Subject: Mains power module for our blade chassis

We build a blade chassis and need a hot-swap mains power supply for it, a slide-in module. Up to six stand side by side at the rear and feed one midplane. A technician must swap one by hand, without tools, while the others run. We expect 100,000 a year. It is a mid-priced product.

It must give 2700 W at 12 V from 200 to 240 V mains, and half of that from 100 V, drawing no more than 16 A through an IEC C20 inlet. 4.5 A of the output is a standby supply.

The bay takes a case 70 x 106 x 245 mm, with 0.5 mm to spare on each side. With everything that stands out at the ends, the module may be 330 mm long and weigh 3 kg. One 70 mm wall of the bay has a slot, 5 mm long and 4 mm deep, starting 2.5 mm beyond the case's outer end, which a module can bear against.

The midplane socket has two 12 V and two return positions at 10 mm pitch and a signal position, between earthed guide slots 59 mm apart. It grips over the last 5 mm and resists with up to 100 N; the hand should need no more than 50 N. Earth must meet 2 mm ahead of the rest, then return, 12 V, signals, and last the enable pin.

People will tug at a locked module with 150 N, and at its cord with 50 N; neither may come out. Plugs are 30 to 50 mm long, on cords of 8 to 11 mm.

The chassis moves no air here. Air must pass from the midplane end outwards and leave at most 20 K warmer, and one cooling failure must not stop the module. IEC 62368-1 applies.

You make power electronics with your own press shop. Your line has no welding, and all case sheet must come from one coil thickness.

# The design

**What the numbers ask**

2700 W at 12 V is 225 A: 220.5 A on the main rail and 4.5 A on standby. I expect about 200 W of loss, so the inlet draws 2900 / 200 = 14.5 A at the lowest full-power voltage, inside the 16 A. To carry 200 W away at a 20 K rise takes 200 / (1.2 x 1005 x 20) = 8.3 litres of air a second. These two, the current and the air, shape the inside. The 100 N socket and the 150 N tug shape the outer end.

**Two boards facing each other**

The obvious layout is one board on the broad side of the case. But a fan that uses the 70 mm height is 60 mm square, and with posts and board below it only 2 mm remains over the board. A board of 104 x 238 mm with two such fan shadows, 38 x 60 mm each, keeps about 20,200 mm² for parts. Instead I put a 65 mm wide board on each of the two narrow walls: the main board, 238 mm long, behind the label wall, and the input board, 164 mm long, opposite. Together they keep about 24,500 mm², after the shadow of the front fan. They face each other 92 mm apart, which takes 50 mm bulk capacitors on one and 36 mm transformers on the other. Four wires join them.

Two 60 mm fans side by side need 120 mm and the case has 106, so one goes at each end, in series. If one stops, the other still moves air through it. At the outer end, fan and inlet flange take 60 + 27 mm of the 106. At the midplane end the fan sits toward the far wall, clear of the connector on the main board's edge. The fan walls have 5 mm hexagons at 6 mm pitch, 69% open within the pattern.

**Carrying 220 A**

Foil alone won't do. The main board's six copper layers add up to about 0.7 mm; at 5 A/mm² the plus side alone needs 44 mm², a track 63 mm wide on a 65 mm board, and the return needs as much again. So two upright copper bars, 3 mm thick and 23.5 mm high, run from the transformers to the connector end. Where they arch over the transformers' lands 22 x 3 mm remains: 220.5 / 66 = 3.3 A/mm². They are stamped, bent to an L, tinned and soldered through plated slots.

The connector has four moulded housings with two silvered copper blades each. Four blades share the plus current, 55 A each through 10 x 1.2 mm, or 4.6 A/mm². The mating order comes from the tips: guides 17.5 mm out from the case, return blades 14, power blades 12.5, signal pins 11.5, enable pin 10. The guides are nickel-plated zinc castings, screwed to the board 59 mm apart.

**Getting heat into the air**

Extruded aluminium suits the volume, because all three sinks are plain sawn lengths with tapped holes. On two of them the TO-247 parts and rectifiers are clamped in pairs on both sides of an 8 mm web, through insulating pads. The third stands between the bus bars and reaches over the eight flat rectifier switches with a ledge; a soft 0.5 mm pad, squeezed to 0.4 mm, takes up their differences in height.

**Levering it home**

A plain pull handle would ask the full 100 N of the hand. A jacking screw would ask for a tool. So the handle is a lever: a die-cast zinc frame turning on two rivets near the far wall, with a slim leg that ends in a tooth. Shut, the tooth stands 3.5 mm past the case in the bay's slot. Closing the handle pushes it against the slot's outer edge and drives the module in; opening pushes it against the inner edge and ejects the module.

The tooth's tip is 28.5 mm beyond the pivot. With the module centred in the bay and 0.5 mm of play in the slot, it works over about 6.8 mm; with all the bay's clearance on the tooth's side, over 5.9 mm. A tooth 0.5 mm shorter would work over only 4.8 mm there, short of the socket's 5. With no clearance on that side, 0.5 mm of the slot's depth is left. The tooth enters the slot while the module stands about 7 to 9 mm short of home, and only once the handle is within about 17° of shut. So the handle must be nearly shut before the socket grips; a module pushed in further has to be drawn back a little first. A pivot 5 mm nearer the wall would improve the leverage, but at the worst the stroke would fall to 4.9 mm. I keep the stroke. The tooth bears on the slot's edge about 26 mm from the pivot, and the hand's own push helps to drive the module. So the hand needs 100 x 26 / (80 + 26) = 25 N at the frame's free end and 100 x 26 / (45 + 26) = 37 N at the grip, before friction, and up to a fifth more at the start, where the tooth's rounded corner bears.

**Keeping it locked**

An orange button in the grip carries a hook that drops behind a bar on the case. A thumb lifts it 2.5 mm, and 1 mm of clearance remains. The tug is worse for the hook than it looks, because the tooth holds the module in the bay and adds to the opening moment: 150 x (45 + 26) / 45 = 237 N on the hook. The glass-filled nylon hook sees about 58 MPa in tension and bending. The bar needs metal, so the catch is a zinc casting. Its bar is 4.6 mm wide along the pull and sees roughly 60 MPa if its ends count as built in and 90 if they don't. At 3.1 mm it would see 140 and 210, which is close to yield. The tooth's leg sees about 105 MPa.

For the cord I use a beaded nylon tether looped round a bar of the handle, with a clip that snaps on behind the plug. A bead drops behind a 2 mm notch in the handle. Five beads at 8 mm pitch cover the range of plug lengths. 50 N on the 1.5 mm strand is 28 MPa. With a plug in place the handle's cross bar cannot swing past it, so the handle can't open fully; whether a live module can still be drawn out is to be tested.

**Sheet, plastics and the line**

Base, cover and front plate are 1 mm galvanised steel from progressive dies. Without welding, the cover hooks under the base's flange and slides 7.5 mm home, and undercut countersunk screws enter extruded, tapped collars. Clinched standoffs carry the boards and sink flush, so the case still slides. The bezel snaps in with four pegs. Plastics near current are V0 grades, and films line the walls behind the boards.

Fans, inlet, lamps, signal header, transformers, chokes, capacitors, semiconductors, standoffs and screws are bought.

Assembly starts with standoffs and earth stud in the base, then liner, main board and earth lead. The cover gets its standoffs, liner, rear fan and input board, is hooked on and screwed down, and the link is plugged in through the open end. Then come the fan wall with lamps, inlet, catch and bezel, and the handle with its button and tether. The rivets close the handle between its ears, and the labels go on last.

**Check against the brief**

- Power and inlet current: 14.5 A by calculation; to be tested. At 100 V, half the power takes 1350 / 100 = 13.5 A before losses, and 16 A leaves 250 W for them; the loss there has to be worked out.
- Standby supply: missed. Its converter has to be worked out, with its heat and its room on the main board.
- Case: met, 70 x 106 x 245 mm; the warning labels stand 0.25 mm proud, within the 0.5 mm.
- Length: met, 299.5 mm from guide tips to grip.
- Mass: estimated at 2.5 kg against 3; to be weighed.
- Stroke: met by calculation, about 6.8 mm against 5 with the module centred and 5.9 mm with all the bay's clearance on the tooth's side. Whether technicians bring the handle nearly shut early enough for the tooth to find the slot is to be tested. The slot's play can also leave the module 0.5 mm short of home, and after a tug the latch's play adds 0.5 x 26 / 45 = 0.3 mm; whether the short enable pin tolerates that is to be tested.
- Hand force: to be tested. Closing or ejecting at the grip takes 100 x 26 / (45 + 26) = 37 N, and up to about 44 N at the start of closing, before friction, against the 50 allowed.
- Swap without tools: met. Swap while the others run: missed. It needs the output switch, whose heat and room on the main board have to be worked out; then it is to be tested.
- Contact order: met for earth, return and the enable pin. The 12 V blades lead the signals by 1 mm at the tips, but their bevels are 1.5 mm long, so they reach full thickness 0.5 mm behind the signal tips. Either the signal and enable pins must be shorter, or the socket's contact gap must be worked out to show the order; then that step is to be tested. Earth leads the return by 3.5 mm from tip to tip, and by 2.5 mm between the points where both blades reach full thickness.
- 150 N tug: to be tested. By calculation the catch's bar sees about 90 MPa even if its ends don't count as built in, and the tooth's leg about 105.
- 50 N on the cord: to be tested, with nylon that has taken up moisture. The bead pitch can leave the plug up to 8 mm of slack on 15 mm line pins; if it loses contact, the beads must sit closer.
- Air: I estimate 15 l/s, and 12.6 with one fan out, against 8.3; to be tested. The vents open only about a fifth of the midplane end, since the connector takes its share.
- IEC 62368-1: to be tested, once a mains fuse is in the model and the insulation distances are worked out.
- No welding, one sheet thickness: met; the case is hooked, screwed, clinched and riveted, all from 1 mm sheet. Volume: not shown; cycle times and the capacity of press shop and line have to be worked out for 100,000 a year. Cost: not costed.

The model that follows has neither the standby converter nor the output switch. Both hold up its release. So do the mains fuse, inrush limiter, output capacitors and control circuits, which aren't in it yet either; their room, heat and mass have to be worked out.

design.py (build123d, millimetres) builds the pieces and their assembly, and ends with product, the parts list, where each made piece names the folder of its shop programs. Its other words: bodies: what moves as one, the first standing still; joins: how the copies of a body hold; joints: a tree, each at 0 in the pose drawn; after: joints that move first; holds_by: the pair that keeps a setting, or hand, or load; stops: copies that meet at the end of a range; springs: their two ends; cables: drawn only; order: each copy with the way it comes from, and how far; show: about six seconds of the product at work; comes_out: pulls right out; slings: cloth or cord fast to two bodies; part_of: the larger machine; in_place: wound, tied or threaded where it sits; limbs: a latch, tab or flap that bends as part of its piece; yearly: how many are made in a year; spec: the ratings, loads, sizes and flows of such a product; turn: leaves its place by turning; aside: pushed off its place meanwhile; tools: tool points with their payload. Part 1 of 2:

FILE: design.py
"""Hot-swap 2700 W supply for a blade chassis, lying on its side: connector at x = 0, label wall at y = 0."""
from math import radians, sin, tan

from build123d import *


# Case
LENGTH, DEPTH, HEIGHT = 245, 106, 70
MID = HEIGHT / 2
T = 1
BEND = 2 * T
FLANGE, RELIEF, EDGE_BACK = 10, 1.2, 0.5
SCREW_IN, COVER_SCREWS, PLATE_SCREW = 5.5, (31, 120, 219), 238.5
FAR_SCREWS, FAR_FLANGE, END_SCREW = (31, 120, 209), (11, 214), (5.5, 70)
HOOKS, HOOK_W, HOOK_TOE, HOOK_DROP, COVER_SLIDE = (54, 187.5), 6, 7, 6.5, 7.5
HOOK_CUT, EDGE_NOTCH = 3.6, (227, 232)
LIP_Z, LIP_L, LIP_ANGLE = (7.3, 60.3), 4.6, 30
TOP_LIP_Y, TOP_LIP_L, TOP_LIP_ANGLE = (9.7, 33.8), 2.6, 20
END_WALL_Y = (TOP_LIP_Y[1] + RELIEF, 103.5)
APRON_Y, APRON_W = 22, 52
EAR_Y, EAR_R, EAR_ROOT = 75.5, 11, 91.5
PIVOT_X, PIVOT_Y = 255.5, 81
PEG_X, PEG_D, TOP_PEGS = 236, 3, (25.5, 76)
LOW_PEGS, LIP_SCREWS, WIRE_CLIP = (7.5, 70), (18, 62), (181, 58)
CSK_D, CSK_DEEP, COLLAR_H = 5.6, 0.7, 1
LABEL_X, LABEL_Z, LABEL_STEP, LABEL_T = (12, 177), (11, 57.5), (6, 6.5), 0.25
RECESS, RECESS_LAND = 0.2, 1.6
WARNING_X, WARNING_R = (203, 222.7), 10
STUD_AT, STUD_D = (215, 80), 4

# Fans, vents, inlet and lamps
FAN, FAN_T, FAN_HOLES, FAN_BORE, FAN_HUB, FAN_FLANGE = 60, 38, 50, 57, 31, 4  # fan 60 seats
FAN_SCREW, FAN_SCREW_L, FAN_CSK, REAR_FAN_Y, FRONT_FAN_Y = 5, 12, 6.8, 70, 43.5
VENT, VENT_PITCH = 5, 6  # hexagons, 69% open
PLATE_Z, PLATE_LIP_Y, PLATE_LIP_X = (T + BEND, HEIGHT - T - BEND), (11.5, 102.8), 228
INLET_AT, INLET_FLANGE, INLET_BODY, INLET_DEEP = (88, 41.5), (27, 35), (24, 32), 22
C20_RECESS, C20_PINS = (21, 29, 20), [(-4, -6.5, 15), (-4, 6.5, 15), (4, 0, 18)]  # IEC 60320 C20: live, neutral, earth
LAMP_Y, LAMP_Z, LAMP_D = (79, 87.5, 96), 9, 5
LAMP_LEADS, LAMP_HOLE, TAB_SIZE = (-1.27, 1.27), 0.9, (0.8, 6.3, 8)
LAMP_BOARD, LAMP_POST, LAMP_RISE, LAMP_WIRES = ((-12, 12), (-3.2, 13.5)), (0, 8.5), 1, [(x, y) for y in (6, 9) for x in (-10, -7)]  # from the middle lamp

# Bezel
FACE, BEZEL_WALL = LENGTH + 3, 2
GRILLE_Y, GRILLE_PITCH, GRILLE_CELL, GRILLE_COUNT = 41, (11.3, 7.3), (9, 6.1), (5, 8)
ARM_W, ARM_T, PEG_R, PEG_H = 5, 1, PEG_D / 2 - 0.3, 0.7

# Handle
DRAFT, CORE_DRAFT, WINDOW_DRAFT, SWING = 1, 1.5, 2.5, 80
HANDLE_Z, LEG_Z, RAIL_Z, HANDLE_FRONT, BAR_BACK = 0.1, 1.4, 4.6, 262, 256  # the frame is flush with the case; its legs step in under the ears
GRIP_FRONT, GRIP_WALL, GRIP_Y, GRIP_Z, BULGE_Y, GRIP_ARM = 282, 2.4, (30, 42), 12, (18.5, 53.5), 4
WINDOW_RIM, WINDOW_BEVEL = (2.5, 3), (4.5, 2.5)
BARS, SLOT_Z = ((56.5, 60), (67.5, 72)), (7.5, 61)
BOSS_FRONT, BOSS_W, NOTCH_W, NOTCH_TOP, NOTCH_WALL = 269.5, (16, 9), 2, 63.5, 3
CAM_TIP, CAM_T, CAM_TOOTH = DEPTH + 3.5, 2.6, (4, 7.5)  # shut, the tooth stands in a slot of the bay, 5 long: one edge draws the module home, the other ejects it
CAM_ROOM, CAM_ROOM_Y, STOP_ARM = 5.3, 74, 25
PIVOT_D, RIVET_TAIL, RIVET_HEAD = 5, 3.5, (7, 1.2)

# Latch
LATCH_Y, GRIP_INSIDE = sum(GRIP_Y) / 2, GRIP_FRONT - GRIP_WALL
INSET_BACK, INSET_FLOOR, INSET_W, CHANNEL_W = 269.5, 272, 13.4, 10
LATCH_SCREWS, LATCH_TAP, LATCH_BOSS = (23, 47), 6.5, (5.4, 7)
BUTTON_X, BUTTON_Y, BUTTON_Z, BUTTON_TRAVEL = (266, GRIP_INSIDE - 0.2), (24.5, 44.5), (5, 11), 2.5
THUMB_Z, THUMB_SLANT, DIMPLE = 3, 15, (8, 9, 5.5, 1.2)  # the dimple's place along the slanted face, length, width and depth
TAIL_END, TAIL_WALL, BARB_X, BARB_H, RAMP, BARB_W = 36, 1.9, (248.4, 252.2), 2.1, 25, 6.1
CATCH_BACK, CATCH_END, CATCH_W, CATCH_FOOT, CATCH_PLAY = 234, 257.3, 14, 24, 0.5
CATCH_Z, CATCH_SCREWS = (4.7, 5.3, 6.5, 8.2), [(PLATE_SCREW, LATCH_Y + y) for y in (-7.5, 7.5)]  # top of the foot, under and over the bar, top of the cheeks
SPRING_D, SPRING_WIRE, SPRING_FREE, SPRING_L, SPRING_SEAT = 5.5, 0.45, 17, 11, 8.5

# Cord retainer: a beaded tether, looped round the handle's upper bar, with a clip on its tail that is parked on the lower bar.
# In use the clip snaps over the mains cord behind the plug, and the taut tether drops into the boss's notch with a bead behind it
LOOP_Y, LOOP_Z, LOOP_T, LOOP_SLIT = (54.9, 63.2), (11, 21), 1, 2
STRAND_D, BEAD_D, BEAD_PITCH, BEADS = 1.5, 3.5, 8, 5
CLIP_AT, CLIP_Z, CLIP_BORE, CLIP_T, CLIP_WINDOW = (256.8, sum(BARS[1]) / 2), (43.2, 60.7), 11.5, 1.2, (9.5, 11.5)
CLIP_LIPS, JAW_OPEN, EYE_D, EYE_H, EYE_ANGLE, PLUG_L = (0, 58), 6, 4.4, 2.5, 64, 50  # for cords of 8 to 11 on a C19 plug 30 to 50 long

# Boards: x as in the case, y across from their middle line, z up from the solder side
BOARD_W, BOARD_T, MOUNT_Y, LINER_T = 65, 2, 27.5, 0.25
STANDOFF_L, STANDOFF_D, STANDOFF_HEAD, STANDOFF_NECK = 5, 5.4, (6.4, 0.4), 4.3  # self-clinching standoff 3.5M3
MAIN_X, MAIN_MOUNTS = (-5, 233), (22.5, 228.5)
MAIN_MIDDLE, INPUT_MIDDLE = [(140, -12), (140, 19.5)], [(104.5, -MOUNT_Y), (134.5, MOUNT_Y)]  # posts at mid-span; the first two lie under the label
INPUT_X, INPUT_MOUNTS = (40, 204), (44, 200)
MAIN = Plane((0, STANDOFF_L, MID), (1, 0, 0), (0, 1, 0)).location
INPUT = Plane((0, DEPTH - STANDOFF_L, MID), (1, 0, 0), (0, -1, 0)).location

# Midplane connector, to the chassis maker's own layout
MODULE_Y, MODULE_W, MODULE_H, MODULE_X, MODULE_SEAM = (-20, -10, 0, 10), 9.8, 14.5, (-14.5, 12), -7.7
SIGNAL_Y, SIGNAL_W = 21, 10.6
BLADE_T, BLADE_Y, BLADE_Z, BLADE_BARB, BITE, POWER_TIP, RETURN_TIP = 1.2, (-1.9, 1.9), (2.5, 12.5), 0.3, 0.1, -12.5, -14
BLADE_EDGE, BLADE_BEVEL, MODULE_FLOOR = 0.4, 15, (-3, -1)  # the contacts stand 7 to 11 out of the floor
TAILS, TAIL_W, LEAD_OUT = (1.9, 6, 10.1), 2.6, 1.5
SIGNAL_PINS = [(x, y) for x in (1.5, 4, 6.5, 9) for y in (-2.5, 0, 2.5)]
GUIDE_Y, GUIDE_W, GUIDE_X, GUIDE_H, GUIDE_FOOT, GUIDE_SCREWS = 29.5, 5.6, (-3.5, 1.5), 24, (11.5, 10), (-1, 8)
GUIDE_TIP, GUIDE_BLADE_Z, GUIDE_BLADE_T, GUIDE_KEY, GUIDE_TAP = -17.5, (4.5, 16), 3, (21, 2, 3), 7

# Power parts. Air passes from the rear fan through the input sink, crosses before the bulk capacitors, and runs beside the transformers through the other two sinks
TRANSFORMER_AT, CORE, WINDING_D, BOBBIN = ((81, -13), (118, -13)), (35.1, 26, 36), 31, (36, 34, 3)  # PQ35/35
PRIMARY_PINS, SECONDARY_TABS, TAB = [(-4, -13.5), (4, -13.5)], [(-12, 15), (0, 15), (12, 15)], (8, 2)
BAR_T, BAR_H, BAR_X, BAR_FOOT, BAR_ARCH = 3, 23.5, (26, 124), 8, 1.5
BAR_FEET = (37, *(x for x, _ in TRANSFORMER_AT))
PLUS_BAR, RETURN_BAR = (7, -22, (-10, 21)), (23.5, 9.5, (14.5, BAR_FOOT))  # y of the long leg and of the short leg's end, y and length of that leg's foot
CHIP, CHIP_AT = (5, 6, 1), [(x + dx, 12.4) for x, _ in TRANSFORMER_AT for dx in (-15.6, -9.7, 9.7, 15.6)]  # rectifier switches
SINK_WEB, SINK_FOOT, SINK_PLATE, FIN_T, FIN_PITCH, SINK_TAP = (8, 26.5), 5, 2.5, 1.3, 4.7, 8
MAIN_SINK, INPUT_SINK, OUTPUT_SINK = (167, 0), (75, 0), (99.5, 18.8)
MAIN_FINS, INPUT_FINS, OUTPUT_FINS = (46, 40, 10, 7), (52, 49, 13, 0), (73, 38, 6, -0.5)  # length, height, number of fins, y of their middle
SHOE, SHOE_FINS, GAP_PAD_T, GAP_PAD_SQUEEZE = (-9, 3), (10, 15.5, 21), 0.5, 0.1  # the output sink's ledge over the switches
DEVICE_X, DEVICE_HOLE, DEVICE_Z, DEVICE_T = (-11.5, 11.5), 19.5, (4.6, 25.6), 5  # TO-247: the leads' shoulders end above the board
PAD_L, PAD_T, WASHER_T, LEAD_D = 46, 0.25, 0.6, 1.2
TO247_PINS = [(x, 2.4) for x in (5.45, 0, -5.45)]  # gate, drain, source
BRIDGE_PINS = [(x, 2.4) for x in (7.62, 2.54, -2.54, -7.62)]  # plus, line, line, minus
BULK_AT, BULK, BULK_PINS, SNAP_IN = ((118.5, 14.5), (150.5, 14.5)), (30, 50), [(0, 5), (0, -5)], 2
BOOST_AT, BOOST, BOOST_PINS, HEADER_T = (131.5, -15.5), (46, 26), [(-12, -9), (-12, 9)], 2
FILTER_AT, FILTER, FILTER_PINS = ((188, -8, 0), (164, -15.5, -90)), (28, 17), [(-10, 5), (-10, -5), (10, 5), (10, -5)]  # x, y and turn; each winding in and out
MAINS_WIRES, WIRE_HOLE = [(201, 6), (201, 16)], 1.7
LINK = {"BUS": (2.4, "red"), "-": None, "LOW": (2.4, "black"), "BIAS": (1.4, "yellow"), "REPORT": (1.4, "white")}  # the wires between the boards, by rising x on both
LINK_OUT, LINK_IN, LINK_PITCH = (172, 26.5), (179, -24), 3.96
REAR_FAN_PLUG, FRONT_FAN_PLUG, LAMP_PLUG = (43, 29), (226.5, -17), (226.5, 15)  # the last two face the case's open end

ON_FLOOR = (Align.CENTER, Align.CENTER, Align.MIN)
CUT = Mode.SUBTRACT


def about(middle, width):
    return middle - width / 2, middle + width / 2


def across(z):
    return z, HEIGHT - z


def block(x, y, z, mode=Mode.ADD):
    with Locations((x[0], y[0], z[0])):
        Box(x[1] - x[0], y[1] - y[0], z[1] - z[0], align=Align.MIN, mode=mode)


def corners(u, v):
    return [(u[0], v[0]), (u[1], v[0]), (u[1], v[1]), (u[0], v[1])]


def outline(plane, points, radius=0):
    with BuildSketch() as sketch:
        Polygon(*points, align=None)
        if radius:
            fillet(sketch.vertices(), radius)
    face = sketch.face()
    return plane * (face if face.normal_at().Z > 0 else -face)


def prism(plane, points, depth, draft=0, radius=0, mode=Mode.ADD):
    extrude(outline(plane, points, radius), depth, taper=draft, mode=mode)


def taper(*sections, mode=Mode.ADD):
    """Rectangles across x, each as x, (y from, y to), (z from, z to), joined by flat faces."""
    loft([outline(Plane.YZ.offset(x), corners(y, z)) for x, y, z in sections], ruled=True, mode=mode)


def fold(plane, points, width, thick=T):
    """Sheet bent along the points of its middle line, at a radius of one thickness."""
    with BuildSketch() as section:
        with BuildLine():
            FilletPolyline(*points, radius=1.5 * thick)
        trace(line_width=thick)
    extrude(plane * section.sketch, width, dir=plane.z_dir)


def facing(point, way):
    return Plane(point, z_dir=way).location


def countersinks(places, d=CSK_D):
    with Locations(*places):
        CounterSinkHole(d / 2 - CSK_DEEP, d / 2, T, 90)


def collars(places):
    """Extruded holes, tapped M3, under the faces that the screws enter."""
    with Locations(*places):
        Cylinder((3 + T) / 2, T + COLLAR_H, align=(Align.CENTER, Align.CENTER, Align.MAX))
        Hole(1.5, T + COLLAR_H)


def holes(places, d, deep=T):
    with Locations(*places):
        Hole(d / 2, deep)


def standoff_head():
    with BuildPart() as head:
        with BuildSketch():
            RegularPolygon(STANDOFF_HEAD[0] / 2, 6, major_radius=False)
        extrude(amount=STANDOFF_HEAD[1])
        Cylinder(STANDOFF_NECK / 2, T, align=ON_FLOOR)
    return head.part


def standoff_seats(places, seated):
    """Punched round; each hexagon head then sinks in flush, and drives the sheet into the neck behind it."""
    if seated:
        add([p * standoff_head() for p in places], mode=CUT)
    else:
        holes(places, STANDOFF_D)


def recess(x, z):
    for level, mode in ((T, Mode.ADD), (0, CUT)):
        prism(Plane.ZX.offset(level), corners((z[0] - RECESS, z[1] + RECESS), (x[0] - RECESS, x[1] + RECESS)), RECESS, 45, 1.5 + RECESS, mode)


def fan_seat(face, rows=range(-5, 6)):
    countersinks([face * Pos(*p) for p in corners(about(0, FAN_HOLES), about(0, FAN_HOLES))], FAN_CSK)
    grid = [Vector((i + j % 2 / 2) * VENT_PITCH, j * VENT_PITCH * sin(radians(60))) for i in range(-5, 5) for j in rows]
    with BuildSketch() as vent:
        RegularPolygon(VENT / 2, 6, major_radius=False, rotation=30)
        fillet(vent.vertices(), T / 2)
    extrude([face * Pos(p) * vent.face() for p in grid if p.length < FAN_BORE / 2 - 1.2], -T, mode=CUT)


def ear(z, way):
    with BuildSketch(Plane.XY.offset(z)) as sketch:
        with Locations((PIVOT_X, EAR_Y)):
            Circle(EAR_R)
        Polygon((LENGTH, EAR_Y - EAR_R), (PIVOT_X, EAR_Y - EAR_R), (PIVOT_X, EAR_Y + EAR_R), (LENGTH + 6, EAR_Y + EAR_R), (LENGTH, EAR_ROOT), align=None)
    extrude(sketch.sketch, T, dir=(0, 0, -way))
    countersinks([facing((PIVOT_X, PIVOT_Y, z), (0, 0, way))], RIVET_TAIL + 2 * CSK_DEEP)


# Screw places, each on the outside face with z pointing out
TOP_SCREWS = [Pos(x, SCREW_IN, HEIGHT) for x in COVER_SCREWS]
LOW_SCREWS = [facing((*p, 0), (0, 0, -1)) for p in [*((x, DEPTH - SCREW_IN) for x in FAR_SCREWS), END_SCREW]]
PLATE_SCREWS = [facing((PLATE_SCREW, 0, MID), (0, -1, 0)), facing((PLATE_SCREW, DEPTH, MID), (0, 1, 0))]
FOOT_SCREWS = [facing((*p, 0), (0, 0, -1)) for p in [*CATCH_SCREWS, *((PLATE_SCREW, y) for y in LIP_SCREWS)]]
STOP_AT = (Pos(PIVOT_X, PIVOT_Y) * Rot(0, 0, SWING) * Pos(FACE - PIVOT_X - STANDOFF_D / 2, STOP_ARM)).position  # the back of the open cam meets a standoff here
REAR_SEAT = Plane((0, REAR_FAN_Y, MID), (0, 1, 0), (-1, 0, 0)).location
FRONT_SEAT = Plane((LENGTH, FRONT_FAN_Y, MID), (0, 1, 0), (1, 0, 0)).location
UNDER = Pos(0, 0, -T)


def mounts(xs):
    return [(x, y) for x in xs for y in (-MOUNT_Y, MOUNT_Y)]


MAIN_POSTS = [MAIN * Pos(*p, -STANDOFF_L) for p in mounts(MAIN_MOUNTS)]
MIDDLE_POSTS = [MAIN * Pos(*p, RECESS - STANDOFF_L) for p in MAIN_MIDDLE]
INPUT_POSTS = [INPUT * Pos(*p, -STANDOFF_L) for p in mounts(INPUT_MOUNTS) + INPUT_MIDDLE]
ON_LAMP_BOARD = Plane.YZ.offset(LENGTH - STANDOFF_L).location * Pos(LAMP_Y[1], LAMP_Z)
LAMP_POSTS = [ON_LAMP_BOARD * Pos(*LAMP_POST, STANDOFF_L) * Rot(180, 0, 0)]


def make_base(seated=True):
    lip, step = Vector(-LIP_L, 0).rotate(Axis.Z, -LIP_ANGLE), LABEL_X[0] + LABEL_STEP[0]
    with BuildPart() as base:
        fold(Plane.YZ, [(FLANGE, HEIGHT - 1.5 * T), (T / 2, HEIGHT - 1.5 * T), (T / 2, T / 2), (DEPTH - EDGE_BACK, T / 2)], LENGTH)
        ear(0, -1)
        for x in [*((x - 0.3, x + HOOK_W + COVER_SLIDE + 1) for x in HOOKS), EDGE_NOTCH]:
            block(x, (0, HOOK_CUT), (HEIGHT - T - BEND - 0.3, HEIGHT), CUT)
        block((0, BEND), (0, T), (LIP_Z[0] - RELIEF, LIP_Z[1] + RELIEF), CUT)
        fold(Plane.XY.offset(LIP_Z[0]), [(BEND, T / 2), (0, T / 2), (lip.X, T / 2 + lip.Y)], LIP_Z[1] - LIP_Z[0])
        fillet([e for e in base.edges() if e.center().X < lip.X + 0.1 and abs(e.length - T) < 0.01], 3)
        recess((step, LABEL_X[1]), LABEL_Z)
        recess((LABEL_X[0], step - 2 * RECESS - RECESS_LAND), (LABEL_Z[0], LABEL_Z[1] - LABEL_STEP[1]))  # the recess follows the label's step; a land under the label parts its two fields
        collars([p * UNDER for p in TOP_SCREWS])
        countersinks([*LOW_SCREWS, *FOOT_SCREWS, PLATE_SCREWS[0]])
        standoff_seats([*MAIN_POSTS, *MIDDLE_POSTS, Pos(STOP_AT)], seated)
        holes([(*STUD_AT, 0)], STUD_D)
        holes([(PEG_X, y, 0) for y in LOW_PEGS], PEG_D)
    return base.part


def make_cover(seated=True):
    top, hook_y = HEIGHT - T / 2, T + 0.1
    with BuildPart() as cover:
        fold(Plane.YZ, [(EDGE_BACK, top), (DEPTH - T / 2, top), (DEPTH - T / 2, 1.5 * T), (DEPTH - FLANGE, 1.5 * T)], LENGTH)
        for x in ((0, FAR_FLANGE[0]), (FAR_FLANGE[1], LENGTH)):
            block(x, (0, DEPTH), (0, T + BEND + 0.5), CUT)
        block((PEG_X, LENGTH), (0, DEPTH), (0, CAM_ROOM), CUT)  # the cam's tip passes here
        ear(HEIGHT, 1)
        for x in HOOKS:  # each toe slides under the base's flange
            block((x - HOOK_TOE, x + HOOK_W + 2), (0, HOOK_CUT), (HEIGHT - T, HEIGHT), CUT)
            fold(Plane.YZ.offset(x), [(HOOK_CUT, top), (hook_y + T / 2, top), (hook_y + T / 2, HEIGHT - HOOK_DROP)], HOOK_W)
            block((x - HOOK_TOE, x), (hook_y, hook_y + T), (HEIGHT - HOOK_DROP, HEIGHT - T - BEND + 0.3))
        block((0, 4.3), (TOP_LIP_Y[0] - RELIEF, TOP_LIP_Y[0]), (HEIGHT - T, HEIGHT), CUT)
        block((0, 3.4), (TOP_LIP_Y[0], END_WALL_Y[0]), (HEIGHT - T, HEIGHT), CUT)
        block((0, BEND + 0.5), (END_WALL_Y[0], DEPTH), (HEIGHT - BEND - 0.5, HEIGHT), CUT)
        drop = TOP_LIP_L * tan(radians(TOP_LIP_ANGLE))
        fold(Plane.XZ.offset(-TOP_LIP_Y[1]), [(3.4, top), (TOP_LIP_L, top), (0, top - drop)], TOP_LIP_Y[1] - TOP_LIP_Y[0])
        fold(Plane.XZ.offset(-END_WALL_Y[1]), [(BEND + 0.5, top), (T / 2, top), (T / 2, 1.5 * T), (FLANGE, 1.5 * T)], END_WALL_Y[1] - END_WALL_Y[0])
        block((0, T), (APRON_Y, END_WALL_Y[0]), about(MID, APRON_W))
        fan_seat(REAR_SEAT)
        countersinks([*TOP_SCREWS, PLATE_SCREWS[1]])
        collars([p * UNDER for p in LOW_SCREWS])
        standoff_seats(INPUT_POSTS, seated)
        holes([(PEG_X, y, HEIGHT) for y in TOP_PEGS], PEG_D)
    return cover.part

def make_front_plate(seated=True):
    web, back, (low, high), (start, end), arm = LENGTH - T / 2, LENGTH - FLANGE - T, PLATE_Z, PLATE_LIP_Y, ARM_W / 2 + 0.2
    floor = [start, *about(LATCH_Y, CATCH_FOOT + 1), LOW_PEGS[1] - arm]
    with BuildPart() as plate:
        fold(Plane.XY.offset(low), [(back, 1.5 * T), (web, 1.5 * T), (web, DEPTH - 1.5 * T), (back, DEPTH - 1.5 * T)], high - low)
        for y0, y1, x, z in ((start, end, PLATE_LIP_X, HEIGHT - 1.5 * T), (*floor[:2], back, 1.5 * T), (*floor[2:], back, 1.5 * T)):  # lips lap the roof and the floor
            fold(Plane.XZ.offset(-y1), [(x, z), (web, z), (web, MID)], y1 - y0)
        for y in TOP_PEGS:  # windows for the bezel's arms
            block((PEG_X - PEG_D - 0.5, LENGTH), about(y, 2 * arm), (high, HEIGHT), CUT)
        block((LENGTH - T, LENGTH), (T + BEND + 1, start - RELIEF), across(2 * T + 0.3))
        block((back, LENGTH), (CAM_ROOM_Y, DEPTH), (0, CAM_ROOM), CUT)
        block((back, LENGTH), about(LATCH_Y, CATCH_FOOT + 0.6), (0, CATCH_Z[0] + 0.3), CUT)
        block((back, LENGTH), about(LATCH_Y, CATCH_W + 1), (0, CATCH_Z[3] + 0.5), CUT)
        prism(Plane.YZ.offset(LENGTH - T), corners(*(about(c, s + 0.4) for c, s in zip(INLET_AT, INLET_BODY))), T, radius=2, mode=CUT)
        holes([facing((LENGTH, y, LAMP_Z), (1, 0, 0)) for y in LAMP_Y], LAMP_D + 0.2)
        standoff_seats(LAMP_POSTS, seated)
        fan_seat(FRONT_SEAT, range(-4, 6))
        collars([p * UNDER for p in PLATE_SCREWS + FOOT_SCREWS[2:]])
    return plate.part


def catch_underside():
    with BuildPart() as underside:
        block((FACE - BEZEL_WALL - 0.2, CATCH_END + 1), about(LATCH_Y, CATCH_FOOT), CATCH_Z[:2])
    return underside.part


def make_catch(drilled=True):
    (seam, _, bar, top), window = CATCH_Z, about(LATCH_Y, BARB_W + 1.6)
    with BuildPart() as catch:
        prism(Plane.XY.offset(seam), corners((CATCH_BACK, FACE - BEZEL_WALL - 0.2), about(LATCH_Y, CATCH_FOOT)), T - seam, DRAFT, radius=1)
        prism(Plane.XY.offset(seam), corners((LENGTH - T + 0.3, CATCH_END), about(LATCH_Y, CATCH_W)), top - seam, DRAFT, radius=1)
        add(catch_underside(), mode=CUT)
        block((BARB_X[0] - CATCH_PLAY, CATCH_END), window, (bar, top), CUT)
        block((BARB_X[0] - CATCH_PLAY, BARB_X[1] + CATCH_PLAY), window, (seam, top), CUT)  # the barb drops in here
        prism(Plane.XZ.offset(-window[1]), [(CATCH_END - 1.5, bar), (CATCH_END, bar - 1.5 * tan(radians(RAMP))), (CATCH_END, bar)], window[1] - window[0], mode=CUT)
        if drilled:
            holes([(*p, seam) for p in CATCH_SCREWS], 3, seam)
    return catch.part


def make_rating_label():
    (x0, x1), (z0, z1) = (LABEL_X[0] + 0.3, LABEL_X[1] - 0.3), (LABEL_Z[0] + 0.3, LABEL_Z[1] - 0.3)
    x, z = x0 + LABEL_STEP[0], z1 - LABEL_STEP[1]
    with BuildPart() as label:
        prism(Plane.XY, [(x0, z0), (x1, z0), (x1, z1), (x, z1), (x, z), (x0, z)], LABEL_T, radius=1.5)
    return label.part


def make_warning_label():
    with BuildPart() as label:
        with BuildSketch() as sketch:
            RegularPolygon(WARNING_R, 3, rotation=180)
            fillet(sketch.vertices(), 1)
        extrude(amount=LABEL_T)
    return label.part


PEG_ARMS = [*((y, HEIGHT - T, 1) for y in TOP_PEGS), *((y, T, -1) for y in LOW_PEGS)]


def make_bezel():
    back, y, z = FACE - BEZEL_WALL, (EDGE_BACK, DEPTH - EDGE_BACK), (T + 0.1, HEIGHT - T - 0.1)
    with BuildPart() as bezel:
        prism(Plane.YZ.offset(LENGTH), corners(y, z), FACE - LENGTH, radius=1)
        prism(Plane.YZ.offset(LENGTH), corners((y[0] + 1.5, y[1] - 1.5), (z[0] + ARM_T, z[1] - ARM_T)), back - LENGTH, mode=CUT)
        for arm_y, wall, way in PEG_ARMS:  # snap arms, with a ramp on each peg
            seat = Plane((PEG_X, arm_y, wall - way * 0.1), (1, 0, 0), (0, 0, way))
            prism(Plane.YZ.offset(LENGTH), corners(about(arm_y, ARM_W), about(seat.origin.Z - way * ARM_T / 2, ARM_T)), PEG_X - PEG_D - LENGTH, 0.6)
            with BuildPart(seat):
                Cylinder(PEG_R, 2 * PEG_H)
                split(bisect_by=Plane(seat.from_local_coords((-PEG_R - 0.1, 0, 0)), z_dir=(-0.5, 0, way)), keep=Keep.BOTTOM)
        with BuildSketch(Plane.YZ.offset(FACE)):
            with Locations((GRILLE_Y, MID)), GridLocations(*GRILLE_PITCH, *GRILLE_COUNT):
                Rectangle(*GRILLE_CELL)
            with Locations(INLET_AT):
                RectangleRounded(INLET_FLANGE[0] + 0.4, INLET_FLANGE[1] + 0.4, 2)
            with Locations(*[(lamp, LAMP_Z) for lamp in LAMP_Y]):
                Circle(LAMP_D / 2 + 0.05)
        extrude(amount=LENGTH - FACE, mode=CUT)
        block((back, FACE), about(LATCH_Y, CATCH_W + 1), (CATCH_Z[0], CATCH_Z[3] + 0.5), CUT)
        block((LENGTH, back), about(LATCH_Y, CATCH_FOOT + 1), (0, CATCH_Z[0]), CUT)
        block((LENGTH, FACE), (CAM_ROOM_Y, DEPTH), (0, CAM_ROOM), CUT)  # the cam swings in here
    return bezel.part


def drafted(size, x, draft=DRAFT):
    return size + (x - FACE) * tan(radians(draft))


SIDE_Z, BULGE_SLOPE = drafted(HANDLE_Z, HANDLE_FRONT), (GRIP_Y[0] - BULGE_Y[0]) / (GRIP_FRONT - HANDLE_FRONT)


def arm_inside(x):
    """z of the inner face of the grip's slanted arms."""
    return SIDE_Z + GRIP_ARM + (GRIP_Z - SIDE_Z) * (x - HANDLE_FRONT) / (GRIP_FRONT - HANDLE_FRONT)


def cam():
    """The lower leg runs on, slim, to a tooth."""
    tooth, neck = FACE + CAM_TOOTH[0], CAM_TIP - CAM_TOOTH[1]
    with BuildPart() as leg:
        with BuildSketch() as side:
            Polygon((FACE, PIVOT_Y), (HANDLE_FRONT - 1, PIVOT_Y), (PIVOT_X + 1, PIVOT_Y + 7), (tooth, neck), (tooth, CAM_TIP - 0.1), (FACE, CAM_TIP), align=None)
            fillet(side.vertices().sort_by(Axis.Y)[-3:-1], 2.5)
        extrude(amount=CAM_ROOM)
        prism(Plane.YZ.offset(FACE), corners((BARS[1][1], CAM_TIP + 1), (LEG_Z, LEG_Z + CAM_T)), HANDLE_FRONT - FACE, DRAFT, mode=Mode.INTERSECT)
    return leg.part


def handle_outside():
    (rim_y, rim_z), (bevel_y, bevel_z), deep = WINDOW_RIM, WINDOW_BEVEL, HANDLE_FRONT - FACE
    end = PIVOT_Y + HANDLE_FRONT - PIVOT_X
    with BuildPart() as outside:
        prism(Plane.YZ.offset(FACE), corners((BARS[0][0], end), across(LEG_Z)), deep, DRAFT)
        prism(Plane.XY, [(PIVOT_X + 2, end), (HANDLE_FRONT, PIVOT_Y + 2), (HANDLE_FRONT, end)], HEIGHT, mode=CUT)
        prism(Plane.YZ.offset(FACE), corners((EDGE_BACK, EAR_Y - EAR_R - 0.5), across(HANDLE_Z)), deep, DRAFT, radius=1.2)
        taper((HANDLE_FRONT, BULGE_Y, across(SIDE_Z)), (GRIP_FRONT, GRIP_Y, across(GRIP_Z)))
        taper((BAR_BACK, (rim_y + bevel_y, BULGE_Y[0] - BULGE_SLOPE * (HANDLE_FRONT - BAR_BACK)), across(rim_z + bevel_z)), (HANDLE_FRONT, (rim_y, BULGE_Y[0]), across(rim_z)), mode=CUT)
        add(cam())
    return outside.part


def button_outline(play=0):
    (back, front), (top, low), width = BUTTON_X, BUTTON_Y, about(LATCH_Y, CHANNEL_W - 0.3 + 2 * play)
    return [(back, top - play), (front + play, width[0]), (front + play, width[1]), (back, low + play)]


def handle_hollow():
    """All that the die's core half forms inside frame and grip."""
    rail, pocket = drafted(RAIL_Z, BAR_BACK, DRAFT), button_outline(0.2)
    with BuildPart() as hollow:
        prism(Plane.YZ.offset(FACE), corners((RAIL_Z - DRAFT, DEPTH), across(RAIL_Z)), BAR_BACK - FACE, DRAFT, radius=1)
        taper((BAR_BACK, (BULGE_Y[0] - 5, BARS[0][0] + 0.2), across(rail)), (HANDLE_FRONT + 1, (BULGE_Y[0] - 2, BARS[0][0]), across(arm_inside(HANDLE_FRONT + 1))),
              (GRIP_INSIDE, about(LATCH_Y, 2 * CHANNEL_W), across(arm_inside(GRIP_INSIDE))))
        taper((BAR_BACK, (pocket[0][1] - 1, pocket[3][1] + 1), (rail, MID / 2)), (BUTTON_X[0], (pocket[0][1], pocket[3][1]), (BUTTON_Z[0] - 0.05, MID / 2)),
              (GRIP_INSIDE, (pocket[1][1], pocket[2][1]), (BUTTON_Z[0] + 0.15, MID / 2)))  # the button's window
        for z in LATCH_SCREWS:  # two bosses for the inset's screws, the first also the spring's seat, and a rib between them
            prism(Plane.YZ.offset(GRIP_INSIDE), corners(about(LATCH_Y, LATCH_BOSS[0]), about(z, LATCH_BOSS[1])), INSET_FLOOR - GRIP_INSIDE, DRAFT, 1, CUT)
        prism(Plane.YZ.offset(GRIP_INSIDE), corners(about(LATCH_Y, GRIP_WALL), LATCH_SCREWS), INSET_FLOOR + 1 - GRIP_INSIDE, CORE_DRAFT, mode=CUT)
        prism(Plane.XY.offset(MID), [(FACE, PIVOT_Y), (FACE + 0.8, PIVOT_Y + 3), (FACE + 5, PIVOT_Y + 6.5), (FACE, PIVOT_Y + 6.5)], MID)
    return hollow.part


def bead_seat():
    """The room behind the notch, which the core forms through the slot."""
    with BuildPart() as seat:
        prism(Plane.YZ.offset(FACE), corners((NOTCH_TOP - 1.3, BARS[1][0] + 1.3), about(MID, BOSS_W[1] + 1.5)), BOSS_FRONT - NOTCH_WALL - FACE, 3)
    return seat.part


def make_handle(drilled=True):
    (top, low), thick, wall = BARS[1], HANDLE_FRONT - BAR_BACK, BOSS_FRONT - NOTCH_WALL
    horn = [(top + 1, BOSS_W[1] / 2 - 0.2), (NOTCH_TOP, NOTCH_W + 0.8), (NOTCH_TOP, NOTCH_W - 0.3), (NOTCH_TOP + 1.2, NOTCH_W / 2), (top + 1, NOTCH_W / 2)]
    with BuildPart() as handle:
        add(handle_outside())
        prism(Plane.YZ.offset(HANDLE_FRONT), corners((BARS[0][1], top), SLOT_Z), -thick, WINDOW_DRAFT, 1, CUT)
        prism(Plane.YZ.offset(HANDLE_FRONT), corners((low, DEPTH), across(RAIL_Z)), -thick, WINDOW_DRAFT, mode=CUT)
        taper((HANDLE_FRONT, BARS[1], about(MID, BOSS_W[0])), (BOSS_FRONT, (top + 0.2, low - 0.2), about(MID, BOSS_W[1])))  # the boss, with the tether's notch between two horns
        for way in (-1, 1):
            prism(Plane.YZ.offset(wall), [(y, MID + way * z) for y, z in horn], NOTCH_WALL, CORE_DRAFT)
        prism(Plane.YZ.offset(BUTTON_X[0] - 0.2), corners(about(sum(BUTTON_Y) / 2, BUTTON_Y[1] - BUTTON_Y[0] + 0.4), (0, BUTTON_Z[0] + 0.5)), GRIP_Z, -DRAFT, mode=CUT)  # for the button's skirt
        add([handle_hollow(), bead_seat()], mode=CUT)
        if drilled:
            holes([(PIVOT_X, PIVOT_Y, MID)], PIVOT_D, MID)
            holes([facing((INSET_FLOOR, LATCH_Y, z), (-1, 0, 0)) for z in LATCH_SCREWS], 2.5, LATCH_TAP)
    return handle.part


def rivet_body():
    """Shoulder and head: the handle turns on the shoulder."""
    leg, shoulder, head, high = RAIL_Z + 0.35, PIVOT_D / 2 - 0.05, RIVET_HEAD[0] / 2, RIVET_HEAD[1]
    return [(shoulder, T), (shoulder, leg), (head, leg), (head, leg + high - 0.4), (head - 0.4, leg + high), (0, leg + high)]


def make_rivet():
    tail = RIVET_TAIL / 2
    with BuildPart() as rivet:
        revolve(outline(Plane.XZ, [(0, 0), (tail + CSK_DEEP, 0), (tail, CSK_DEEP), (tail, T), *rivet_body()]))
    return rivet.part


LATCH_X = INSET_FLOOR + SPRING_D / 2 + 0.3


def make_button():
    (low, high), (back, front), y = BUTTON_Z, BUTTON_X, about(LATCH_Y, BARB_W)
    seam, ramp, tail = Plane.XY.offset(low + BARB_H), BARB_X[1] - BARB_X[0] - 0.4, (INSET_FLOOR + 0.15, front - 0.8)
    thumb = Plane(Location((back, LATCH_Y, THUMB_Z), (0, -THUMB_SLANT, 0)))
    with BuildPart() as button:
        prism(seam, button_outline(), -high, DRAFT / 2, 1.5)
        split(bisect_by=thumb)
        prism(seam, button_outline(), high - low - BARB_H, DRAFT / 2, 1.5)
        with BuildSketch(thumb), Locations((DIMPLE[0], 0)):
            SlotOverall(*DIMPLE[1:3], rotation=90)
        extrude(amount=DIMPLE[3], taper=25, mode=CUT)
        block((HANDLE_FRONT, back + 1), y, (low, low + BARB_H))  # the heel that the spring presses onto the frame
        for middle in about(LATCH_Y, CHANNEL_W - 0.3 - TAIL_WALL):  # two long legs run beside the spring and keep the hook from tilting out
            prism(seam, corners(tail, about(middle, TAIL_WALL)), TAIL_END - low - BARB_H, DRAFT / 2, 0.6)
        with Locations((LATCH_X, LATCH_Y, SPRING_SEAT)):
            Cylinder(SPRING_D / 2 + 0.2, high, align=ON_FLOOR, mode=CUT)
        prism(Plane.XY.offset(high), corners((back + 1.8, tail[0] - 1.8), about(LATCH_Y - 1, CHANNEL_W + 2)), SPRING_SEAT - 0.5 - high, DRAFT, 0.6, CUT)
        prism(seam, corners((BARB_X[0], back + 1), y), high - low - BARB_H, DRAFT / 2)
        prism(Plane.XZ.offset(-y[1]), [(BARB_X[0], low + BARB_H), (BARB_X[0], low + ramp * tan(radians(RAMP))), (BARB_X[0] + ramp, low), (BARB_X[1], low), (BARB_X[1], low + BARB_H)], BARB_W)
    return button.part


def make_spring():
    with BuildPart() as spring:
        Cylinder(SPRING_D / 2, SPRING_L, align=ON_FLOOR)
        Hole(SPRING_D / 2 - SPRING_WIRE)
    return spring.part


def make_grip_inset():
    """A channel between the grip's arms: it shuts button and spring in, and its end stops the button."""
    front, stop, (left, right) = GRIP_INSIDE - 0.1, BUTTON_Z[1] + BUTTON_TRAVEL, about(LATCH_Y, CHANNEL_W)
    with BuildPart() as inset:
        taper((INSET_BACK, about(LATCH_Y, INSET_W), across(arm_inside(INSET_BACK) + 0.3)), (front, about(LATCH_Y, INSET_W - 0.3), across(arm_inside(front) + 0.3)))
        prism(Plane.XY, [(INSET_FLOOR, left), (GRIP_FRONT, left - 0.15), (GRIP_FRONT, right + 0.15), (INSET_FLOOR, right)], HEIGHT, radius=0.6, mode=CUT)
        taper((INSET_BACK, BULGE_Y, (0, stop)), (front, BULGE_Y, (0, stop + 0.15)), mode=CUT)
        holes([facing((INSET_BACK, LATCH_Y, z), (-1, 0, 0)) for z in LATCH_SCREWS], 2.7, INSET_FLOOR - INSET_BACK)
    return inset.part


CLIP_PIVOT = Vector(*CLIP_AT, INLET_AT[1])
CLIP_WAY = Vector(FACE + PLUG_L + CLIP_Z[1] - INLET_AT[1], *INLET_AT) - CLIP_PIVOT  # to the cord's axis, behind the plug
EYE_AT = Vector(CLIP_AT) + Vector(-CLIP_BORE / 2 - CLIP_T - STRAND_D / 2 - 0.2, 0).rotate(Axis.Z, EYE_ANGLE)
STRAND_X, STRAND_Y, STRAND_Z = (HANDLE_FRONT - 0.5, EYE_AT.X), (LOOP_Y[0] + 0.2, 39), (33, 49, 61)  # along the upper bar, back under the grip, and down behind the bar


def loop_bore():
    x, y = (BAR_BACK - 0.3, HANDLE_FRONT + 0.3), (LOOP_Y[0] + LOOP_T, LOOP_Y[1] - LOOP_T)
    with BuildPart() as bore:
        prism(Plane.XY.offset(LOOP_Z[1]), corners(x, y), -HEIGHT, -DRAFT / 2, 0.4)
        prism(Plane.XY.offset(LOOP_Z[1]), corners((x[0] - 2 * LOOP_T, x[0] + 1), about(sum(y) / 2, LOOP_SLIT)), -HEIGHT, -DRAFT / 2)  # the loop is sprung over the bar by this slit
    return bore.part


def make_tether():
    (front, back), (bar, top), (leave, turn, down), end = STRAND_X, STRAND_Y, STRAND_Z, CLIP_Z[0] - BEAD_D / 2 + 0.2
    with BuildPart() as tether:
        for x in (BAR_BACK - 0.3 - LOOP_T, HANDLE_FRONT + 0.3 + LOOP_T):
            prism(Plane.YZ.offset(front), corners(LOOP_Y, LOOP_Z), x - front, DRAFT / 2)
        with BuildLine() as path:
            FilletPolyline((back, EYE_AT.Y, end), (back, EYE_AT.Y, down), (back, top, down), (back, top, turn), (front, bar, leave), (front, bar, LOOP_Z[1] - 1), radius=5.5)
        with BuildSketch(Plane.XY.offset(end)), Locations((back, EYE_AT.Y)):
            Circle(STRAND_D / 2)
        sweep(path=path.wire())
        with Locations(*[path.wire().position_at(k * BEAD_PITCH, PositionMode.LENGTH) for k in (0, *range(3, 3 + BEADS))]):
            Sphere(BEAD_D / 2)
        add(loop_bore(), mode=CUT)
    return tether.part


def clip_window():
    y, z = about(CLIP_AT[1], CLIP_WINDOW[0]), about(sum(CLIP_Z) / 2, CLIP_WINDOW[1])
    with BuildPart() as window:
        prism(Plane.YZ.offset(CLIP_AT[0]), corners(y, z), 3 * CLIP_BORE, -DRAFT, 0.6)
    return window.part


def make_clip():
    """A slit sleeve; the window leaves two springy bands. The tether's end is pressed into its eye."""
    seat = Plane.XY.offset(CLIP_Z[0])
    with BuildPart() as clip:
        with BuildSketch(seat), Locations(CLIP_AT):
            Circle(CLIP_BORE / 2 + CLIP_T)
            Circle(CLIP_BORE / 2, mode=CUT)
            Polygon((0, 0), *[Vector(-CLIP_BORE, 0).rotate(Axis.Z, angle) for angle in CLIP_LIPS], align=None, mode=CUT)
        extrude(amount=CLIP_Z[1] - CLIP_Z[0], taper=DRAFT / 2)
        with BuildSketch(seat), Locations(Pos(EYE_AT) * Rot(0, 0, 180 + EYE_ANGLE)):
            Circle(EYE_D / 2)
            Circle(STRAND_D / 2 + 0.1, mode=CUT)
            Rectangle(EYE_D, STRAND_D - 0.4, align=(Align.MIN, Align.CENTER), mode=CUT)
        extrude(amount=EYE_H)
        add(clip_window(), mode=CUT)
    return clip.part


def housing_mouth():
    with BuildPart() as mouth:
        prism(Plane.YZ.offset(MODULE_X[0]), corners(about(0, MODULE_W - 2.2), (1, MODULE_H - 1.1)), MODULE_FLOOR[0] - MODULE_X[0], DRAFT / 2, 0.4)
    return mouth.part


def make_housing():
    (front, rear), half, seam = MODULE_X, MODULE_W / 2, Plane.YZ.offset(MODULE_SEAM)
    with BuildPart() as housing:
        prism(seam, corners((-half, half), (-0.3, MODULE_H)), front - MODULE_SEAM, DRAFT / 2, radius=0.3)
        prism(seam, corners((-half, half), (0, MODULE_H)), rear - MODULE_SEAM, DRAFT / 2, radius=0.3)
        add(housing_mouth(), mode=CUT)
        prism(Plane.YZ.offset(rear), corners((1.2 - half, half - 1.2), (-1, MODULE_H - 1.2)), MODULE_FLOOR[1] - rear, DRAFT / 2, 0.4, CUT)
        for y in BLADE_Y:
            block((MODULE_FLOOR[0], rear), about(y, BLADE_T - 0.04), (BLADE_Z[0] - BLADE_BARB + BITE, BLADE_Z[1] + BLADE_BARB - BITE), CUT)
    return housing.part


def make_blade(tip, bevelled=True):
    (low, high), (floor, stop), end = BLADE_Z, MODULE_FLOOR, TAILS[-1] + TAIL_W / 2
    barbs = [[(floor, z), (stop - 0.8, z + way * BLADE_BARB), (stop - 0.7, z)] for z, way in ((low, -1), (high, 1))]  # they bite into the housing's floor
    with BuildPart() as blade:
        with BuildSketch():
            Polygon((tip, low + 1), (tip + 1, low), *barbs[0], (stop, low), (stop, 0), (end, 0), (end, high), *barbs[1][::-1], (tip + 1, high), (tip, high - 1), align=None)
            with Locations(*[(x, 0) for x in TAILS]):
                Rectangle(TAIL_W, BOARD_T + LEAD_OUT, align=(Align.CENTER, Align.MAX))
        extrude(amount=BLADE_T)
        for z, face in zip(about(BLADE_T / 2, BLADE_EDGE), (0, BLADE_T)) if bevelled else ():
            prism(Plane.XZ, [(tip, z), (tip + abs(face - z) / tan(radians(BLADE_BEVEL)), face), (tip, face)], -MODULE_H, mode=CUT)
    return blade.part


def leads(places, d=LEAD_D, up=0):
    with Locations(*[(x, y, -BOARD_T - LEAD_OUT) for x, y in places]):
        Cylinder(d / 2, BOARD_T + LEAD_OUT + up, align=ON_FLOOR)

def make_signal_header():
    with BuildPart() as header:
        block((MODULE_X[0], MODULE_SEAM), about(0, SIGNAL_W), (-0.3, MODULE_H))
        block((MODULE_SEAM, MODULE_X[1]), about(0, SIGNAL_W), (0, MODULE_H))
        block((MODULE_X[0], MODULE_FLOOR[0]), about(0, SIGNAL_W - 2), (1, MODULE_H - 1), CUT)
        for k, (x, y) in enumerate(SIGNAL_PINS):  # the first pin switches the output on; it is the shortest, so it breaks first
            block((POWER_TIP + (1 if k else 2.5), MODULE_FLOOR[0]), about(y, 0.6), about(2 + x, 0.6))
        leads(SIGNAL_PINS, 0.7)
    return header.part


def make_guide(drilled=True):
    (back, front), (foot_x, foot_z), (low, high) = GUIDE_X, GUIDE_FOOT, GUIDE_BLADE_Z
    with BuildPart() as guide:
        prism(Plane.XZ.offset(-GUIDE_W / 2), [(back, 0), (foot_x, 0), (foot_x, foot_z), (front, foot_z), (front, GUIDE_H), (back, GUIDE_H)], GUIDE_W, radius=0.8)
        sections = ((back, 0, GUIDE_BLADE_T), (GUIDE_TIP + 2.5, 0, GUIDE_BLADE_T), (GUIDE_TIP, 1.5, 0.8))
        loft([outline(Plane.YZ.offset(x), corners(about(0, t), (low + lead, high - lead))) for x, lead, t in sections], ruled=True)
        if drilled:
            holes([(x, 0) for x in GUIDE_SCREWS], 2.5, GUIDE_TAP)
            holes([facing((back, 0, GUIDE_KEY[0]), (-1, 0, 0))], *GUIDE_KEY[1:])
    return guide.part


def bar_feet(y, _, foot):
    return [((BAR_X[0], foot[0]), (BAR_T, foot[1]))] + [((x, y), (BAR_FOOT, BAR_T)) for x in BAR_FEET]


def make_bus_bar(y, end, foot):
    tail = BOARD_T + LEAD_OUT
    with BuildPart() as bar:
        fold(Plane.XY.offset(-tail), [(BAR_X[1], y), (BAR_X[0], y), (BAR_X[0], end)], BAR_H + tail, BAR_T)
        for x0, x1 in zip(BAR_FEET, BAR_FEET[1:]):  # arches clear the transformers' lands
            block((x0 + BAR_FOOT / 2 + 2, x1 - BAR_FOOT / 2 - 2), about(y, BAR_T), (0, BAR_ARCH), CUT)
        with BuildSketch():
            Polygon(*corners(MAIN_X, about(0, BOARD_W)), align=None)
            for at, size in bar_feet(y, end, foot):
                with Locations(at):
                    Rectangle(*(max(s, BAR_T + 1) for s in size), mode=CUT)
        extrude(amount=-tail, mode=CUT)
    return bar.part


def sink_screws(fins):
    return [(x, 0) for x in about(0, fins[0] - 6)]


def extruded_sink(fins, *stem):
    """A stem that stands on the board, under a plate with upright fins."""
    length, height, count, middle = fins
    with BuildSketch() as profile:
        for points in stem:
            Polygon(*points, align=None)
        with Locations((middle, SINK_WEB[1])):
            Rectangle((count - 1) * FIN_PITCH + FIN_T, SINK_PLATE, align=(Align.CENTER, Align.MIN))
            with GridLocations(FIN_PITCH, 0, count, 1):
                Rectangle(FIN_T, height - SINK_WEB[1], align=(Align.CENTER, Align.MIN))
        fillet(profile.vertices(), 0.5)
    extrude(Plane.YZ * profile.sketch, length / 2, both=True)
    holes(sink_screws(fins), 3, SINK_TAP)


def make_heat_sink(fins):
    web, foot, high = SINK_WEB[0] / 2, SINK_FOOT / 2, SINK_WEB[1]
    half = [(foot, 0), (foot, 1.5), (web, 3), (web, high)]  # the narrow foot keeps 3 mm from the 400 V pads
    with BuildPart() as sink:
        extruded_sink(fins, half + [(-y, z) for y, z in half[::-1]])
        holes([facing((x, 0, DEVICE_HOLE), (0, 1, 0)) for x in DEVICE_X], 3.4, SINK_WEB[0])
    return sink.part


SHOE_Z = CHIP[2] + GAP_PAD_T - GAP_PAD_SQUEEZE


def make_output_sink():
    ledges = [(SHOE_Z, SHOE_Z + SHOE[1]), *(about(z, FIN_T) for z in SHOE_FINS)]
    with BuildPart() as sink:
        extruded_sink(OUTPUT_FINS, corners(about(0, SINK_FOOT), (0, SINK_WEB[1])), *(corners((SHOE[0], 0), z) for z in ledges))
    return sink.part


def make_thermal_pad():
    with BuildPart() as pad:
        prism(Plane.XY, corners(about(0, PAD_L), (1, SINK_WEB[1] - 0.5)), PAD_T, radius=1)
        holes([(x, DEVICE_HOLE) for x in DEVICE_X], 3.2)
    return pad.part


def make_gap_pad():
    with BuildPart() as pad:
        prism(Plane.XY, corners(about(0, OUTPUT_FINS[0]), (SHOE[0], -SINK_FOOT / 2 - 0.5)), GAP_PAD_T, radius=1)
    return pad.part


def make_chip():
    with BuildPart() as chip:
        Box(*CHIP, align=ON_FLOOR)
    return chip.part


def make_device(width, pins):  # TO-247 or in-line bridge, its back on y = 0
    with BuildPart() as device:
        block(about(0, width), (0, DEVICE_T), DEVICE_Z)
        holes([facing((0, 0, DEVICE_HOLE), (0, 1, 0))], 3.6, DEVICE_T)
        leads(pins, up=DEVICE_Z[0])
    return device.part


def make_transformer():
    with BuildPart() as transformer:
        Box(*BOBBIN, align=ON_FLOOR)
        Box(*CORE, align=ON_FLOOR)
        with Locations((0, 0, 7)):
            Cylinder(WINDING_D / 2, CORE[2] - 12, align=ON_FLOOR)
        leads(PRIMARY_PINS)
        for x, y in SECONDARY_TABS:
            block(about(x, TAB[0]), about(y, TAB[1]), (-BOARD_T - LEAD_OUT, 0))
    return transformer.part


def make_choke(size):
    d, width = size
    with BuildPart() as choke:
        with BuildSketch(Plane.XZ):
            with Locations((0, d / 2 + 1)):
                Circle(d / 2)
                Circle(d / 6, mode=CUT)
        extrude(amount=width / 2, both=True)
        fillet(choke.edges().filter_by(GeomType.CIRCLE), d / 8)
        split(bisect_by=Plane.XY.offset(HEADER_T))
    return choke.part


def make_choke_header(size, pins):  # the insulating base that carries a toroid's leads
    with BuildPart() as header:
        Box(0.8 * size[0] + 2, size[1], HEADER_T, align=ON_FLOOR)
        leads(pins)
    return header.part


def make_bulk_capacitor():
    with BuildPart() as can:
        Cylinder(BULK[0] / 2, BULK[1], align=ON_FLOOR)
        fillet(can.edges().filter_by(GeomType.CIRCLE), 1)
        leads(BULK_PINS, SNAP_IN - PLAY)
    return can.part


def sides(x):
    return [Pos(x, 0) * Rot(0, 0, turn) * Pos(0, SINK_WEB[0] / 2 + PAD_T) for turn in (0, 180)]


def devices(sink):
    return [side for x in DEVICE_X for side in sides(sink[0] + x)]


def pins_of(places, pins):
    return [tuple((place * Pos(*pin)).position)[:2] for place in places for pin in pins]


def placed(points):
    return [Pos(*p) for p in points]


def link_pins(at):
    return {net: (at[0] + (k - 2) * LINK_PITCH, at[1]) for k, net in enumerate(LINK) if LINK[net]}


BOOST_FET, BRIDGE_2, BOOST_DIODE, BRIDGE_1 = devices(INPUT_SINK)
FILTER_PLACES = [Pos(x, y) * Rot(0, 0, turn) for x, y, turn in FILTER_AT]
BLADES = [module + y for module in MODULE_Y for y in BLADE_Y]
GUIDE_HOLES = [(x, y) for y in (-GUIDE_Y, GUIDE_Y) for x in GUIDE_SCREWS]
MAIN_SINK_HOLES, INPUT_SINK_HOLES, OUTPUT_SINK_HOLES = (pins_of([Pos(*at)], sink_screws(fins)) for at, fins in ((MAIN_SINK, MAIN_FINS), (INPUT_SINK, INPUT_FINS), (OUTPUT_SINK, OUTPUT_FINS)))
PLAY = 0.4


def bare_board(span, screws, screw_holes):
    with BuildSketch() as sketch:
        Polygon(*corners(span, about(0, BOARD_W)), align=None)
        with Locations(*[(x, -BOARD_W / 2) for x in screws if span[0] < x < span[1]]):
            RectangleRounded(7, 6, 1, mode=CUT)  # room for a cover screw
        with Locations(*screw_holes):
            Circle(1.6, mode=CUT)
    return sketch.sketch


def make_main_board():
    tails = [((x, y), (TAIL_W, BLADE_T)) for x in TAILS for y in BLADES] + [(p, TAB) for p in pins_of(placed(TRANSFORMER_AT), SECONDARY_TABS)]
    with BuildPart() as board:
        extrude(bare_board(MAIN_X, COVER_SCREWS, mounts(MAIN_MOUNTS) + MAIN_MIDDLE + MAIN_SINK_HOLES + OUTPUT_SINK_HOLES), BOARD_T)
        holes(GUIDE_HOLES, 2.7, BOARD_T)
        holes(pins_of(devices(MAIN_SINK), TO247_PINS) + pins_of(placed(TRANSFORMER_AT), PRIMARY_PINS), LEAD_D + PLAY, BOARD_T)
        holes(pins_of([Pos(0, SIGNAL_Y)], SIGNAL_PINS), 0.7 + PLAY, BOARD_T)
        holes(link_pins(LINK_IN).values(), WIRE_HOLE, BOARD_T)
        with BuildSketch():
            for at, size in tails + bar_feet(*PLUS_BAR) + bar_feet(*RETURN_BAR):
                with Locations(at):
                    SlotOverall(*sorted(slot(size))[::-1], rotation=90 * (size[1] > size[0]))
        extrude(amount=BOARD_T, mode=CUT)
    return board.part


def slot(size):
    """The plated slot that takes a flat tail, with room for its corners."""
    return tuple(s + (PLAY if s == min(size) else 0.8 * min(size)) for s in size)
